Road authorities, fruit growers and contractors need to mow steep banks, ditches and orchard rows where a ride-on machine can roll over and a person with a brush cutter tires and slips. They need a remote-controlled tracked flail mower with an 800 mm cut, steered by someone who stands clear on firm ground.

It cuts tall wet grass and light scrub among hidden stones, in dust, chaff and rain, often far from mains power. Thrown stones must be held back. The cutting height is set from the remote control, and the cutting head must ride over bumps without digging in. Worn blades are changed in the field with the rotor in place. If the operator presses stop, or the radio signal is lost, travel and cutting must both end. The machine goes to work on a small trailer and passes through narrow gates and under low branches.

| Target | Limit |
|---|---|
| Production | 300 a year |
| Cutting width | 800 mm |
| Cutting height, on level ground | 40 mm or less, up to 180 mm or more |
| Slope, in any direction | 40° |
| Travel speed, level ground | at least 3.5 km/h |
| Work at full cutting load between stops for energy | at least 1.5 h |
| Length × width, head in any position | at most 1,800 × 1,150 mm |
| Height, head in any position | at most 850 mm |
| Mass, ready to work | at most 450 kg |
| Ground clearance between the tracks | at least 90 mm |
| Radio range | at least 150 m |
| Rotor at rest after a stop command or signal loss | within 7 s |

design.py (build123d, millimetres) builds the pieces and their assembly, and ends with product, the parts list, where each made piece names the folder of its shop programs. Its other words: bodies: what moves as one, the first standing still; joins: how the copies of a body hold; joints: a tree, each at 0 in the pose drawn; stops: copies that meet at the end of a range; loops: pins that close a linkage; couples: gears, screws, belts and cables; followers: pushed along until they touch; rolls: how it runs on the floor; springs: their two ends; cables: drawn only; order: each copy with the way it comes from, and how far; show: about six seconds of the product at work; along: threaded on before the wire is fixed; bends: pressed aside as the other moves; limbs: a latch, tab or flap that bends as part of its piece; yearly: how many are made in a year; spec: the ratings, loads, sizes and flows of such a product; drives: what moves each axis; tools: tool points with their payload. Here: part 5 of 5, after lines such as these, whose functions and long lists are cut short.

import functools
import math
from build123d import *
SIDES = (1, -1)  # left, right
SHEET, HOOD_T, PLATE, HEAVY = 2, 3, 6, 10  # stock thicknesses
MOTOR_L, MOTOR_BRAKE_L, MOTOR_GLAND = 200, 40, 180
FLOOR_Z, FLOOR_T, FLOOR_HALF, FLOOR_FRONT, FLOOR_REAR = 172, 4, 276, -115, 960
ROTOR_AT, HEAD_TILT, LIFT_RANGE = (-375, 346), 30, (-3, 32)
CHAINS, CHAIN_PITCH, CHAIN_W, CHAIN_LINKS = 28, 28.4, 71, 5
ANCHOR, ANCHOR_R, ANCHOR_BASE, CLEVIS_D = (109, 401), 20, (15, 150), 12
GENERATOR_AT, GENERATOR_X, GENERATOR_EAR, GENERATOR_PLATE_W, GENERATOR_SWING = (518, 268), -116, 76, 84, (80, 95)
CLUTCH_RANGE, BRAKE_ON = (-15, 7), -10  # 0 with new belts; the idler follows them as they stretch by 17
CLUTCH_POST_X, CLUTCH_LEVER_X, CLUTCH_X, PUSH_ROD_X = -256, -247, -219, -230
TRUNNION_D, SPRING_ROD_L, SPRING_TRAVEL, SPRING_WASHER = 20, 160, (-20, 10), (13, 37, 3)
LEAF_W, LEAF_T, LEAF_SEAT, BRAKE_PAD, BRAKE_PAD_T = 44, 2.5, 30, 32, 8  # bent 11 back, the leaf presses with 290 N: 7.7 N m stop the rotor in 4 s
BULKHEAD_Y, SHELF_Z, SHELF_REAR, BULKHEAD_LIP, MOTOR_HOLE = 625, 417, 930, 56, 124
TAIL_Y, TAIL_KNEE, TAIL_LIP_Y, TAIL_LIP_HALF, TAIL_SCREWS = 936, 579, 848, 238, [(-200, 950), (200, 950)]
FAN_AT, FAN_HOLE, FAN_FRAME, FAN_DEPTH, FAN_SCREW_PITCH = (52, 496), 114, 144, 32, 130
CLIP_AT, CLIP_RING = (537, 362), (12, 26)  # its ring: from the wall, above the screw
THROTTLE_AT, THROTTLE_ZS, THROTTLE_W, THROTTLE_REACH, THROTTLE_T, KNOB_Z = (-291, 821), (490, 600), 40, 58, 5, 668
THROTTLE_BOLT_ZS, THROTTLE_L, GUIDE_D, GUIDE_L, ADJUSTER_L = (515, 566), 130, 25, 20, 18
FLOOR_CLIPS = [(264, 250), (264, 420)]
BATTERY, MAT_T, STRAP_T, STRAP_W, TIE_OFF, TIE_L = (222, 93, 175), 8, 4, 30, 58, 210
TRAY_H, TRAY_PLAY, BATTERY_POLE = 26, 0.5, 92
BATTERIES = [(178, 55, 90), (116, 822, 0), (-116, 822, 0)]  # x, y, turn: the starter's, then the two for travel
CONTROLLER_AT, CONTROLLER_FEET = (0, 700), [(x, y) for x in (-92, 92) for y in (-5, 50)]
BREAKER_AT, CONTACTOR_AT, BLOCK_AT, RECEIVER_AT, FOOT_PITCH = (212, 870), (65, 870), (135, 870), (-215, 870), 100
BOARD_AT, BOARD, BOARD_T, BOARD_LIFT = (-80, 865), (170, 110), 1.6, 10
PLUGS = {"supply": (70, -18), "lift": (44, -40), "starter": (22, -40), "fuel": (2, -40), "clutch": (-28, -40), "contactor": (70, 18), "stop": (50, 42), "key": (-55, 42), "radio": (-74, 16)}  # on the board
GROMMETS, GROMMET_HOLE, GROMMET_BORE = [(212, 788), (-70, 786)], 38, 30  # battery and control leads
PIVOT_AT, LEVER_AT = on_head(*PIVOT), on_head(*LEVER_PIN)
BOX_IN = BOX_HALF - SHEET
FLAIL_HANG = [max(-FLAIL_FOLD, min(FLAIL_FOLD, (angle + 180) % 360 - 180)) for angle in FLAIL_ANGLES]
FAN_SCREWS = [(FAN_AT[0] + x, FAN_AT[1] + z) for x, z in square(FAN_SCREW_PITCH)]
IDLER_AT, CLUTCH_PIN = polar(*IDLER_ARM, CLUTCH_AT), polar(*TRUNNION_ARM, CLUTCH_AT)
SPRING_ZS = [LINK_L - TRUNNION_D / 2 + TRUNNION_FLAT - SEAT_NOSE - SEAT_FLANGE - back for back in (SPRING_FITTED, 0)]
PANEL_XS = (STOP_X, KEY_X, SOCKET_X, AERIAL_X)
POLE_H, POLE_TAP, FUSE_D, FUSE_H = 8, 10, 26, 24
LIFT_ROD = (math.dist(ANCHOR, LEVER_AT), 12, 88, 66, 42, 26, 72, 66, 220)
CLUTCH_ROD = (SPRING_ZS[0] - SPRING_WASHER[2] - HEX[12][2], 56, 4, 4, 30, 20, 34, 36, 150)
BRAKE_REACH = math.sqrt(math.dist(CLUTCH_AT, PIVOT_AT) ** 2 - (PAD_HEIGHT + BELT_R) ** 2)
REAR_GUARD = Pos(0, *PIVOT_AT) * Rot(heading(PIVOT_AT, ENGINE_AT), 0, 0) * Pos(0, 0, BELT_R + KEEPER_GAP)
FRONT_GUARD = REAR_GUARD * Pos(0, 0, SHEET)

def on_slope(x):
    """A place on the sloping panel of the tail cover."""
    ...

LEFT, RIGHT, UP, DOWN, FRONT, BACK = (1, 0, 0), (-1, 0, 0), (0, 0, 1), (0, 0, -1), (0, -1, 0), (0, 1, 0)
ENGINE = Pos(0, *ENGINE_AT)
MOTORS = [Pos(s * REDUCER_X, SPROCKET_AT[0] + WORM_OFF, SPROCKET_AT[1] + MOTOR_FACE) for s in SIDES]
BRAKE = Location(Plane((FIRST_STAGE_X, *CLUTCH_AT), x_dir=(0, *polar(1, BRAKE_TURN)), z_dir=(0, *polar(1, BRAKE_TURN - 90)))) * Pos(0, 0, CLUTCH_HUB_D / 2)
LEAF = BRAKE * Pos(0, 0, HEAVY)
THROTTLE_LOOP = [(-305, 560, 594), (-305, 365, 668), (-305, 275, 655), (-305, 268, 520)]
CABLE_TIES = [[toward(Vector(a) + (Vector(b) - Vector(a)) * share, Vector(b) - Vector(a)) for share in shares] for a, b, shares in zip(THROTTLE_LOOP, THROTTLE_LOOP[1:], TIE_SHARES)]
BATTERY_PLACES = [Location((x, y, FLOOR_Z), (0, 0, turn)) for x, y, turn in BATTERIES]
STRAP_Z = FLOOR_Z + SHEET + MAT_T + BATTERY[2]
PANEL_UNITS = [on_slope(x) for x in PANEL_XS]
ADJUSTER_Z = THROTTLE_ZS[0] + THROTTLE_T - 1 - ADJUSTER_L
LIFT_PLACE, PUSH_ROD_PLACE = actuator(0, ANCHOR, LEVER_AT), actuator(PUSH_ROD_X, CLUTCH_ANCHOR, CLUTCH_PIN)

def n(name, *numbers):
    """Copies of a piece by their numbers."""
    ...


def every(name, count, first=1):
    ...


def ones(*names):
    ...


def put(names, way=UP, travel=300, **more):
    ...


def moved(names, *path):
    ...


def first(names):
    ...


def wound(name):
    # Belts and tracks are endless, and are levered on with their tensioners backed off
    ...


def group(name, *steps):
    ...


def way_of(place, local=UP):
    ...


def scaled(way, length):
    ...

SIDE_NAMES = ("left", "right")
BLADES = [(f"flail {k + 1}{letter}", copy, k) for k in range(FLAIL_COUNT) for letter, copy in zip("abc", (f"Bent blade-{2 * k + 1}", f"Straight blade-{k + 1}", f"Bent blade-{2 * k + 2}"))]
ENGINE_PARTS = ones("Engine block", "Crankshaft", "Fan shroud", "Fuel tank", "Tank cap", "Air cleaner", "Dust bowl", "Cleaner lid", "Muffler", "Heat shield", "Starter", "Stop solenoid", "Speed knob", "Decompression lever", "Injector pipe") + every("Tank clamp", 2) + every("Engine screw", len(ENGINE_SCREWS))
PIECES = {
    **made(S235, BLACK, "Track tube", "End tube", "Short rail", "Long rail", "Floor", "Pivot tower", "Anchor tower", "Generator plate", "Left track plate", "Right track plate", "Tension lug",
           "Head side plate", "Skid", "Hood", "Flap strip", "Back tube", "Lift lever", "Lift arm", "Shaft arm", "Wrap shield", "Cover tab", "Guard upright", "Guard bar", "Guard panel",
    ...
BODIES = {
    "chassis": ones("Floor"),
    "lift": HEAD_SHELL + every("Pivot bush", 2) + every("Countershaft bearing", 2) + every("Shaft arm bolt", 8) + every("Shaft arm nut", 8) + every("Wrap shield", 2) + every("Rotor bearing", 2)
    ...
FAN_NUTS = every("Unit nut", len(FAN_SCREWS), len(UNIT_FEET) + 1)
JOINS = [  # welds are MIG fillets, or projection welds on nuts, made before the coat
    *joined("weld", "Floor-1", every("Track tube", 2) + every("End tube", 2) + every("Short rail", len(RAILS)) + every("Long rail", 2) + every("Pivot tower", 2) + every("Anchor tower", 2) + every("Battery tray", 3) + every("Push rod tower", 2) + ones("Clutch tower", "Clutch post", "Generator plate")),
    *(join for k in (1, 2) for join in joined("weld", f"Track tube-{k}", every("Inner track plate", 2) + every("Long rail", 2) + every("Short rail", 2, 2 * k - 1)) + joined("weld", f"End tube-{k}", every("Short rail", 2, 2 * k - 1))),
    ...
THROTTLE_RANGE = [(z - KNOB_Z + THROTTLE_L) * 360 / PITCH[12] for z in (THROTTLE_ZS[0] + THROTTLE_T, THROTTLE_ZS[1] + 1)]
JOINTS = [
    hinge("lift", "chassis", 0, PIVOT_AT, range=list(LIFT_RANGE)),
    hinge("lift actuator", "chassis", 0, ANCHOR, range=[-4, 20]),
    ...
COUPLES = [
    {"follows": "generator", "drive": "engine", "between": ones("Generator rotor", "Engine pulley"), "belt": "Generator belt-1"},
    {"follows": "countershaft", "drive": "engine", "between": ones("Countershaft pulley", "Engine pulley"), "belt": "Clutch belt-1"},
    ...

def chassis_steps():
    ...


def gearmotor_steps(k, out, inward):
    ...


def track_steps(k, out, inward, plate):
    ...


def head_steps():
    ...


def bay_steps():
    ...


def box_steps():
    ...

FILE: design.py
def clutch_steps():
    along, over = way_of(PUSH_ROD_PLACE), way_of(BRAKE)
    return [
        group("clutch", first("Clutch hub-1"), put("Clutch arm-1", RIGHT, 60), put("Clutch lever-1", RIGHT, 30), put("Brake seat-1", over, 30), put("Clutch bush-1", LEFT, 30), put("Clutch bush-2", RIGHT, 30),
              put("Brake leaf-1", over, 20), put("Brake pad-1", over, 20), put(every("Leaf screw", 2), over, 20), put(ones("Idler hub", "Idler rim"), LEFT, 60), put("Idler bolt-1", LEFT, 80), put("Trunnion-1", RIGHT, 50)),
        put("@clutch", UP), put("Clutch pivot-1", RIGHT, 130), put("Belt keeper-1", UP), put(every("Keeper screw", 2), UP),
        put(ones("Push rod case", "Push rod"), UP), put("Clevis pin-3", RIGHT, 60), put("Clevis clip-3", BACK, 30),
        group("clutch spring", first("Spring seat-1"), put("Clutch spring-1", scaled(along, -1), 80), put("Clutch washer-1", scaled(along, -1), 20), put("Push rod nut-1", scaled(along, -1), 20)),
        put("@clutch spring", UP), put("Push rod screw-1", along, 180),
    ]


def guard_steps():
    return [
        group("pulley guard", first("Pulley guard-1"), put("Clinch nut-8", way_of(REAR_GUARD, DOWN), 20)), moved("@pulley guard", scaled(UP, 52), scaled(FRONT, 115), scaled(RIGHT, 10), scaled(UP, 400)),
        moved("Belt guard-1", scaled(UP, 185), scaled(RIGHT, 12), scaled(BACK, 190), scaled(UP, 400)),
        moved(every("Guard screw", 4), scaled(RIGHT, 20), scaled(UP, 500)), put("Guard screw-5", way_of(FRONT_GUARD), 60),
    ]


SLOPE_WAY = way_of(on_slope(0))
ORDER = [
    *chassis_steps(),
    put("Pivot pin-2", LEFT, 260), put("Pivot washer-2", RIGHT, 60), put("Pivot nut-2", RIGHT, 60),
    *clutch_steps(),
    put(n("Cable clip", 3, 4)), put(n("Box screw", 7, 8)), put(every("Engine mount", 4)), put(every("Mount washer", 4), DOWN, 100), put(every("Mount nut", 4), DOWN, 100),
    group("engine", first(ENGINE_PARTS), put("Wing nut-1", UP, 30), put("Engine key-1", BACK, 300), put("Engine pulley-1", RIGHT, 80), put("Pulley screw-1", FRONT, 220)),
    put("@engine", UP, 500), moved(n("Mount nut", 5, 7), scaled(UP, 18), scaled(FRONT, 120), scaled(UP, 600)), moved(n("Mount nut", 6, 8), scaled(UP, 18), scaled(BACK, 500)),
    moved(ones("Generator", "Generator rotor"), scaled(BACK, 130), scaled(UP, 600)), moved(every("Generator bolt", 2), scaled(RIGHT, 100), scaled(UP, 600)), wound("Generator belt-1"),
    *gearmotor_steps(1, LEFT, RIGHT), *gearmotor_steps(2, RIGHT, LEFT),
    *track_steps(1, LEFT, RIGHT, "Left track plate-1"), *track_steps(2, RIGHT, LEFT, "Right track plate-1"),
    put(every("Battery mat", 3), UP, 200), moved("Battery-1", scaled(UP, 40), scaled(FRONT, 40), scaled(UP, 500)), put(n("Battery", 2, 3)),
    put(every("Battery strap", 3)), put(every("Tie rod", 6)), put(every("Tie nut", 6)), put(ones("Battery fuse", "Charging fuse")),
    group("rear box", *box_steps()), put("@rear box", UP, 600), moved(n("Box screw", 1, 2), scaled(UP, 260), scaled(LEFT, 250)), moved(n("Box screw", 3, 4), scaled(UP, 260), scaled(RIGHT, 250)),
    put(ones("Lift actuator", "Lift rod"), FRONT, 400), put("Clevis pin-1", LEFT, 60), put("Clevis clip-1", FRONT, 30),
    group("engine bay", *bay_steps()), moved("@engine bay", scaled(UP, 30), scaled(FRONT, 15), scaled(UP, 700)), put(every("Bay foot bolt", 2), UP, 30), put("Standoff bolt-1", RIGHT, 30), put("Standoff bolt-2", LEFT, 30),
    group("head", *head_steps()), put("@head", FRONT, 500), put("Pivot pin-1", LEFT, 260), moved("Pivot washer-1", scaled(RIGHT, 30), scaled(UP, 500)), moved("Pivot nut-1", scaled(RIGHT, 23), scaled(UP, 500)), put("Clevis pin-2", LEFT, 60), put("Clevis clip-2", FRONT, 30),
    wound("Clutch belt-1"), wound("Clutch belt-2"), *guard_steps(), {"put": every("Cable tie", sum(map(len, CABLE_TIES))), "in_place": "tied"},
    group("tail cover", first("Tail cover-1"), put(n("Clinch nut", 2, 3), DOWN, 20), put(ones("Stop base", "Stop button"), SLOPE_WAY, 60), put(ones("Key switch", "Charging socket", "Aerial"), SLOPE_WAY, 60), put(every("Panel nut", len(PANEL_XS)), scaled(SLOPE_WAY, -1), 45),
          put(FAN_NUTS, FRONT, 20), put("Filter fan-1", BACK, 60), put(every("Fan screw", len(FAN_SCREWS)), BACK, 20)),
    put("@tail cover", BACK, 200), put(n("Box screw", 5, 6), UP, 30),
    group("lid", first("Box lid-1"), put(n("Clinch nut", 4, 5), RIGHT, 20), put(n("Clinch nut", 6, 7), LEFT, 20)), put("@lid", UP, 150),
    put(every("Lid screw", 3), UP, 30), put(n("Lid screw", 4, 5), LEFT, 30), put(n("Lid screw", 6, 7), RIGHT, 30),
]


def lead(d, finish, *corners, bend=3.3, ends_on=None):
    """A cable laid on the chassis in straight runs, with bends of so many diameters; ends_on: a moving body, and the place on it that a free loop goes to."""
    points = [Vector(c) for c in corners]
    ways = [(b - a).normalized() for a, b in zip(points, points[1:])]
    through = [(points[0], ways[0])]
    for corner, come, go in zip(points[1:], ways, ways[1:]):
        run = bend * d * math.tan(math.radians(come.get_angle(go)) / 2)
        through += [(corner - come * run, come), (corner + go * run, go)] if run > 0.01 else [(corner, go)]
    through = [["chassis", list(point), list(way)] for point, way in through + [(points[-1], ways[-1])]]
    return {"d": d, "finish": finish, "through": through + ([[ends_on[0], list(ends_on[1].position), way_of(ends_on[1])]] if ends_on else [])}


def arch(start, end, z):
    return [start, (*start[:2], z), (*end[:2], z), end]


def on_unit(at, x, y, z):
    return (at[0] + x, at[1] + y, SHELF_Z + z)


def plug(name):
    return on_unit(BOARD_AT, *PLUGS[name], BOARD_LIFT - SHEET + BOARD_T)


def pole(k, side):
    return tuple((BATTERY_PLACES[k] * Pos(side * BATTERY_POLE, 0, SHEET + MAT_T + BATTERY[2] + POLE_H)).position)


def on_engine(x, y, z):
    return tuple((ENGINE * Pos(x, y, z)).position)


def from_panel(k):
    return [tuple((PANEL_UNITS[k] * Pos(0, 0, -depth)).position) for depth in (40, 58)]


def gear_housing(place, rod_sizes):
    """Where an actuator's lead enters it."""
    return place * Pos(0, rod_sizes[7], 3 * CLEVIS_D)


def to_wall_clip(name, dx, dy, side, off):
    """From a plug of the board down through its grommet, forward under the shelf, and through the clip on a side wall."""
    (x, y), z, turn_y = (GROMMETS[1][0] + dx, GROMMETS[1][1] + dy), CLIP_AT[1] + CLIP_RING[1] - 0.9 * dy, BULKHEAD_Y + dx
    wall_x = side * (BOX_IN - CLIP_RING[0]) + off
    return [*arch(plug(name), (x, y, z), SHELF_Z + 55 - 1.5 * dy), (x, turn_y, z), (wall_x, turn_y, z), (wall_x, CLIP_AT[0] - 37, z)]


def along_floor(corners, y):
    """Down from the clip, forward under the fan shroud, and across between the battery and the engine's mounts."""
    x, top, _ = corners[-1]
    return [*corners, (x, top, LOOM_Z), (x, y, LOOM_Z), (122, y, LOOM_Z), (98, y - 14, LOOM_Z)]


def generator_lead(side):
    """Back between the gear cases, and over the batteries to the plus (side = 1) or minus end of the pair."""
    start, x, z = (GENERATOR_X + 150, GENERATOR_AT[0] - 15 * side, GENERATOR_AT[1] + 12), 68 + 6 * side, FUSE_Z + 2
    end_x, y, _ = pole(1 if side > 0 else 2, side)
    last = [(x, y, z), (end_x - FUSE_D / 2, y, z)] if side > 0 else [(x, y - 18, z), (-120, y - 18, z), (end_x + 38, y, POLE_Z), (end_x + 8, y, POLE_Z)]
    return [start, (x, *start[1:]), (x, 640, start[2]), (x, 700, z), *last]


def phase_lead(side, k):
    gland, stud = tuple((MOTORS[side < 0] * Pos(side * 9 * (k - 1), 59, MOTOR_GLAND)).position), on_unit(CONTROLLER_AT, side * (70 - 20 * k), 45, 46)
    turn_y = gland[1] + 28 + 9 * k
    return [gland, (gland[0], turn_y, gland[2]), (stud[0], turn_y, gland[2]), (*stud[:2], gland[2]), stud]


def brake_lead(side):
    start, end = tuple((MOTORS[side < 0] * Pos(-side * 45, 0, MOTOR_L + MOTOR_BRAKE_L / 2)).position), on_unit(CONTROLLER_AT, side * 84, -35, 22)
    return [start, (side * 106, *start[1:]), (side * 106, *end[1:]), end]


PLUS, MINUS, SHEATH = "#c0281e plastic", "black plastic", "black rubber"
LOOM_X, FUSE_Z = FLOOR_CLIPS[0][0] - CLIP_RING[1], STRAP_Z + POLE_H + FUSE_H / 2
LOOM_Z, UNDER_SHELF_Z, POLE_Z = FLOOR_Z + CLIP_RING[0] - 4, SHELF_Z - 24, STRAP_Z + 4.5
TIED_LOOP = [point for corner, run in zip(THROTTLE_LOOP, CABLE_TIES + [[]]) for point in (corner, *(tuple(tie.position) for tie in run))]
SUPPLY_Z, STARTER_STUD = SHELF_Z + 113, on_engine(96, 170, 62)
# Rails
#   24 V travel: two 12 V 32 Ah batteries in series; breaker 125 A; 16 mm2 leads to the distribution block, where the socket charges them
#   28 V charge: alternator 75 A -> terminal fuse 100 A -> the batteries' own poles, so that it keeps its load, and the breaker cuts it off from all the rest
#   24 V drive: block -> contactor 200 A -> track controller, 2 x 100 A, 140 A peak; each motor takes 95 A at its rating, on a bank of 40 degrees,
#     where the controller lowers the speed to keep the batteries' current under 120 A
#   24 V control: block, 15 A way -> relay board, fused at 10 A, with a suppressor diode; key switch -> its coils and the converter
#   24 V stop loop: key switch -> stop button, normally closed -> contactor coil, fan, fuel relay and clutch-in relay; opening it cuts the tracks and the fuel
#   5 V: converter on the board, 1 A -> its processor and the receiver
#   12 V: the third battery, charged by the engine's coil; terminal fuse 200 A -> starter 150 A and, by the engine's relay, its solenoid; back by the block and its earth lead
# Loads
#   track motors: three 16 mm2 phase leads each from the controller; their Hall sensors and spring brakes: one signal lead each, to its inputs and brake outputs
#   lift actuator 5 A, clutch push rod 2.5 A: reversing relay pairs on the board, one lead each; their limit switches are inside
#   the push rod's end contact, closed with the clutch out: two more cores of its lead, in series with the coil of the board's start relay
#   the engine's starter relay 0.1 A: relay and "starter" lead; fuel solenoid 0.8 A and oil pressure switch: relay, input and "fuel" lead
#   filter fan 0.25 A: beside the contactor's coil; it blows into the box, and the air leaves by the wall's slots and past the motors
#   receiver: aerial outside the steel box; stick channels to the controller, serial channels to the board; loss of signal drops contactor and fuel, and draws the clutch onto its brake
# A sheathed lead holds all the cores of its load; the branch to the oil pressure switch and the lugs on the studs are left out
CABLES = [
    lead(8, MINUS, (pole(2, 1)[0] + 8, BATTERIES[1][1], POLE_Z), (pole(1, -1)[0] - 8, BATTERIES[1][1], POLE_Z)),
    lead(8, PLUS, (pole(1, 1)[0], pole(1, 1)[1] - 8, POLE_Z), (GROMMETS[0][0] + 7, GROMMETS[0][1], POLE_Z), *arch(on_unit(GROMMETS[0], 7, 0, 0), on_unit(BREAKER_AT, 13.5, -28, 50), SHELF_Z + 80)[1:]),
    lead(8, MINUS, *arch(pole(2, -1), (-100, 850, 0), UNDER_SHELF_Z)[:3], (140, 850, UNDER_SHELF_Z), (GROMMETS[0][0] - 7, GROMMETS[0][1], UNDER_SHELF_Z), *arch(on_unit(GROMMETS[0], -7, 0, 0), on_unit(BREAKER_AT, -13.5, -28, 50), SHELF_Z + 80)[1:]),
    lead(8, PLUS, *arch(on_unit(BREAKER_AT, 15, 30, 50), on_unit(BLOCK_AT, -12, 30, 40), SHELF_Z + 92)),
    lead(8, MINUS, *arch(on_unit(BREAKER_AT, -11, 30, 50), on_unit(BLOCK_AT, 12, 30, 40), SHELF_Z + 80)),
    lead(8, PLUS, *arch(on_unit(BLOCK_AT, -12, 10, 40), on_unit(CONTACTOR_AT, 0, 14, 78), SHELF_Z + 106)),
    lead(8, PLUS, *arch(on_unit(CONTACTOR_AT, 0, -14, 78), on_unit(CONTROLLER_AT, -10, 45, 46), SUPPLY_Z)),
    lead(8, MINUS, *arch(on_unit(BLOCK_AT, 12, -30, 40), on_unit(CONTROLLER_AT, 10, 45, 46), SUPPLY_Z)),
    *(lead(8, finish, *generator_lead(side)) for side, finish in zip(SIDES, (PLUS, MINUS))),
    *(lead(8, finish, *phase_lead(side, k)) for side in SIDES for k, finish in enumerate(("#e6c619 plastic", "#1e8c3c plastic", "#1e50c0 plastic"))),
    *(lead(5, SHEATH, *brake_lead(side)) for side in SIDES),
    lead(5, SHEATH, *arch(on_unit(BLOCK_AT, 0, -10, 36), plug("supply"), SHELF_Z + 133)),
    lead(4, SHEATH, on_unit(CONTACTOR_AT, -28, 0, 45), on_unit(CONTACTOR_AT, -42, 0, 45), (*plug("contactor")[:2], SHELF_Z + 45), plug("contactor")),
    lead(4, SHEATH, on_unit(CONTACTOR_AT, -28, 0, 56), on_unit(CONTACTOR_AT, -62, 0, 56), on_unit(CONTACTOR_AT, -62, TAIL_Y - FAN_DEPTH - CONTACTOR_AT[1], 36)),
    *(lead(5, SHEATH, *from_panel(k), (*plug(name)[:2], SHELF_Z + 60), plug(name)) for k, name in enumerate(("stop", "key"))),
    lead(5, SHEATH, *from_panel(2), on_unit(BLOCK_AT, 42, 2, 20), on_unit(BLOCK_AT, 23, 2, 20)),
    lead(3, SHEATH, *from_panel(3), on_unit(RECEIVER_AT, 0, 22, 60), on_unit(RECEIVER_AT, 0, 22, 32)),
    lead(3, SHEATH, *arch(on_unit(RECEIVER_AT, 0, 0, 22), plug("radio"), SHELF_Z + 45)),
    lead(3, SHEATH, *(on_unit(RECEIVER_AT, 0, y, 12) for y in (-32, -80)), *(on_unit(CONTROLLER_AT, -106, y, 12) for y in (90, 25)), on_unit(CONTROLLER_AT, -84, 25, 12)),
    lead(6, SHEATH, *along_floor(to_wall_clip("lift", 5, 5, 1, 4), 172.5), (50, 158.5, LOOM_Z), (50, 158.5, 330), ends_on=("lift actuator", gear_housing(LIFT_PLACE, LIFT_ROD))),
    lead(5, SHEATH, *along_floor(to_wall_clip("fuel", -5, 5, 1, -4), 179.5), (-40, 165.5, LOOM_Z), (-70, 125, LOOM_Z), on_engine(-70, -205, 20), on_engine(-70, -172, 20)),
    lead(5, SHEATH, *to_wall_clip("starter", 5, -5, 1, 0), on_engine(BOX_IN - CLIP_RING[0], 170, 112), on_engine(96, 170, 112)),
    lead(6, SHEATH, *to_wall_clip("clutch", -5, -5, -1, 0), ends_on=("push rod case", gear_housing(PUSH_ROD_PLACE, CLUTCH_ROD))),
    lead(8, PLUS, (pole(0, 1)[0] + FUSE_D / 2, pole(0, 1)[1], FUSE_Z), *((250, pole(0, 1)[1], z) for z in (FUSE_Z, LOOM_Z + 8.5)), *((LOOM_X, y, LOOM_Z + 8.5) for y in (215, 455)), (150, STARTER_STUD[1], 300), (150, *STARTER_STUD[1:]), STARTER_STUD),
    lead(8, MINUS, (pole(0, -1)[0] - 8, pole(0, -1)[1], POLE_Z), (85, pole(0, -1)[1], POLE_Z), on_engine(85, -170, -12), on_engine(85, -112, -12)),
    # Hand throttle: the screw works the inner wire of a Bowden cable to the governor
    {"d": 2, "finish": "steel", "through": [["throttle", [*THROTTLE_AT, KNOB_Z - THROTTLE_L], list(DOWN)], ["chassis", [*THROTTLE_AT, ADJUSTER_Z - 10], list(DOWN)]]},
    lead(6, SHEATH, (*THROTTLE_AT, ADJUSTER_Z - 10), (*THROTTLE_AT, 412), (-272, 660, 425), *TIED_LOOP, on_engine(-150, -125, 75), on_engine(-84, -125, 75), bend=8),
]

CUT = 28  # lift angle for mowing
HANGING = {f"chain {k}": -CUT for k in range(1, CHAINS + 1)}
SHOW = [
    {"move": {"lift": CUT, "clutch": CLUTCH_RANGE[0], "trunnion": SPRING_TRAVEL[0], **HANGING}, "seconds": 1.3},
    {"move": {"clutch": 0, "trunnion": SPRING_TRAVEL[0]}, "seconds": 0.3},
    {"move": {"clutch": 0, "trunnion": 0}, "seconds": 0.2},
    {"move": {"engine": -360, **{name: -FLAIL_HANG[k] for name, _, k in BLADES}}, "seconds": 0.6},
    {"move": {"engine": -4320, "left track": 360, "right track": 360}, "seconds": 2.7, "steady": True},
    {"move": {"engine": -5400, "lift": 0, **dict.fromkeys(HANGING, 0)}, "seconds": 1},
]

product = {
    "name": "Remote-controlled tracked flail mower, 800 mm cut",
    "yearly": 300,
    "pieces": PIECES,
    "bodies": BODIES,
    "joins": JOINS,
    "joints": JOINTS,
    "loops": [{"between": ["lift rod", "lift"], "at": [0, *LEVER_AT], "axis": list(LEFT)}, {"between": ["trunnion", "clutch"], "at": [PUSH_ROD_X, *CLUTCH_PIN], "axis": list(LEFT)}],
    "couples": COUPLES,
    "drives": [
        *({"joint": f"{side} track", "by": [f"Motor stator-{k}", f"Motor rotor-{k}"], "rated": 140, "peak": 200, "speed": 770, "brake": True} for k, side in enumerate(SIDE_NAMES, 1)),
        {"joint": "engine", "by": ones("Engine block", "Crankshaft"), "rated": 23, "peak": 26, "speed": 21600},
        {"joint": "lift", "by": ones("Lift actuator", "Lift rod"), "rated": 460, "peak": 460, "speed": 3.2, "brake": True},
        {"joint": "clutch", "by": ones("Push rod case", "Push rod"), "rated": 93, "peak": 93, "speed": 13, "brake": True},
    ],
    "tools": [{"on": "Drum-1", "at": [0, *ROTOR_AT], "payload_kg": 0}],
    "stops": [{"joint": "throttle", "at": THROTTLE_RANGE[0], "between": ones("Throttle screw", "Throttle bracket")},
              {"joint": "trunnion", "at": SPRING_TRAVEL[0], "between": ones("Trunnion", "Push rod screw")}, {"joint": "trunnion", "at": SPRING_TRAVEL[1], "between": ones("Spring seat", "Clutch washer")}],
    "springs": [{"copy": "Clutch spring-1", **{end: [body, list((PUSH_ROD_PLACE * Pos(0, 0, z)).position)] for end, body, z in zip(("from", "to"), ("push rod", "trunnion"), SPRING_ZS)}}],
    "limbs": [{"name": "brake", "of": "Brake leaf-1", "box": [[LEAF_SEAT / 2, -LEAF_W, -1], [2 * BRAKE_REACH, LEAF_W, LEAF_T + 1]], "at": list((LEAF * Pos(LEAF_SEAT / 2, 0, LEAF_T / 2)).position),
               "axis": list(LEFT), "range": [0, 7], "with": ones("Brake pad")}],
    "followers": [{"joint": "brake", "between": ones("Brake pad", "Countershaft pulley"), "toward": -1}],
    "bends": [[belt, "Idler rim-1"] for belt in every("Clutch belt", 2)],
    "rolls": {"along": list(FRONT), "wheels": [["left rear idler", "Wheel dish-7"], ["right rear idler", "Wheel dish-15"]], "driven_by": "left rear idler"},
    "order": ORDER,
    "cables": CABLES,
    "show": SHOW,
    "spec": {"grams": 350000, "size": [1560, None, None], "volts": 24,
             "loads": [{"joint": "rotor", "newton_metres": 29}, {"joint": "left track", "newton_metres": 200}, {"joint": "right track", "newton_metres": 200}],
             "work": [{"drive": "lift rod", "by": "motor", "out": "lift", "travel": LIFT_RANGE[1] - LIFT_RANGE[0], "newtons": 250000, "rated": 4000}]},
}
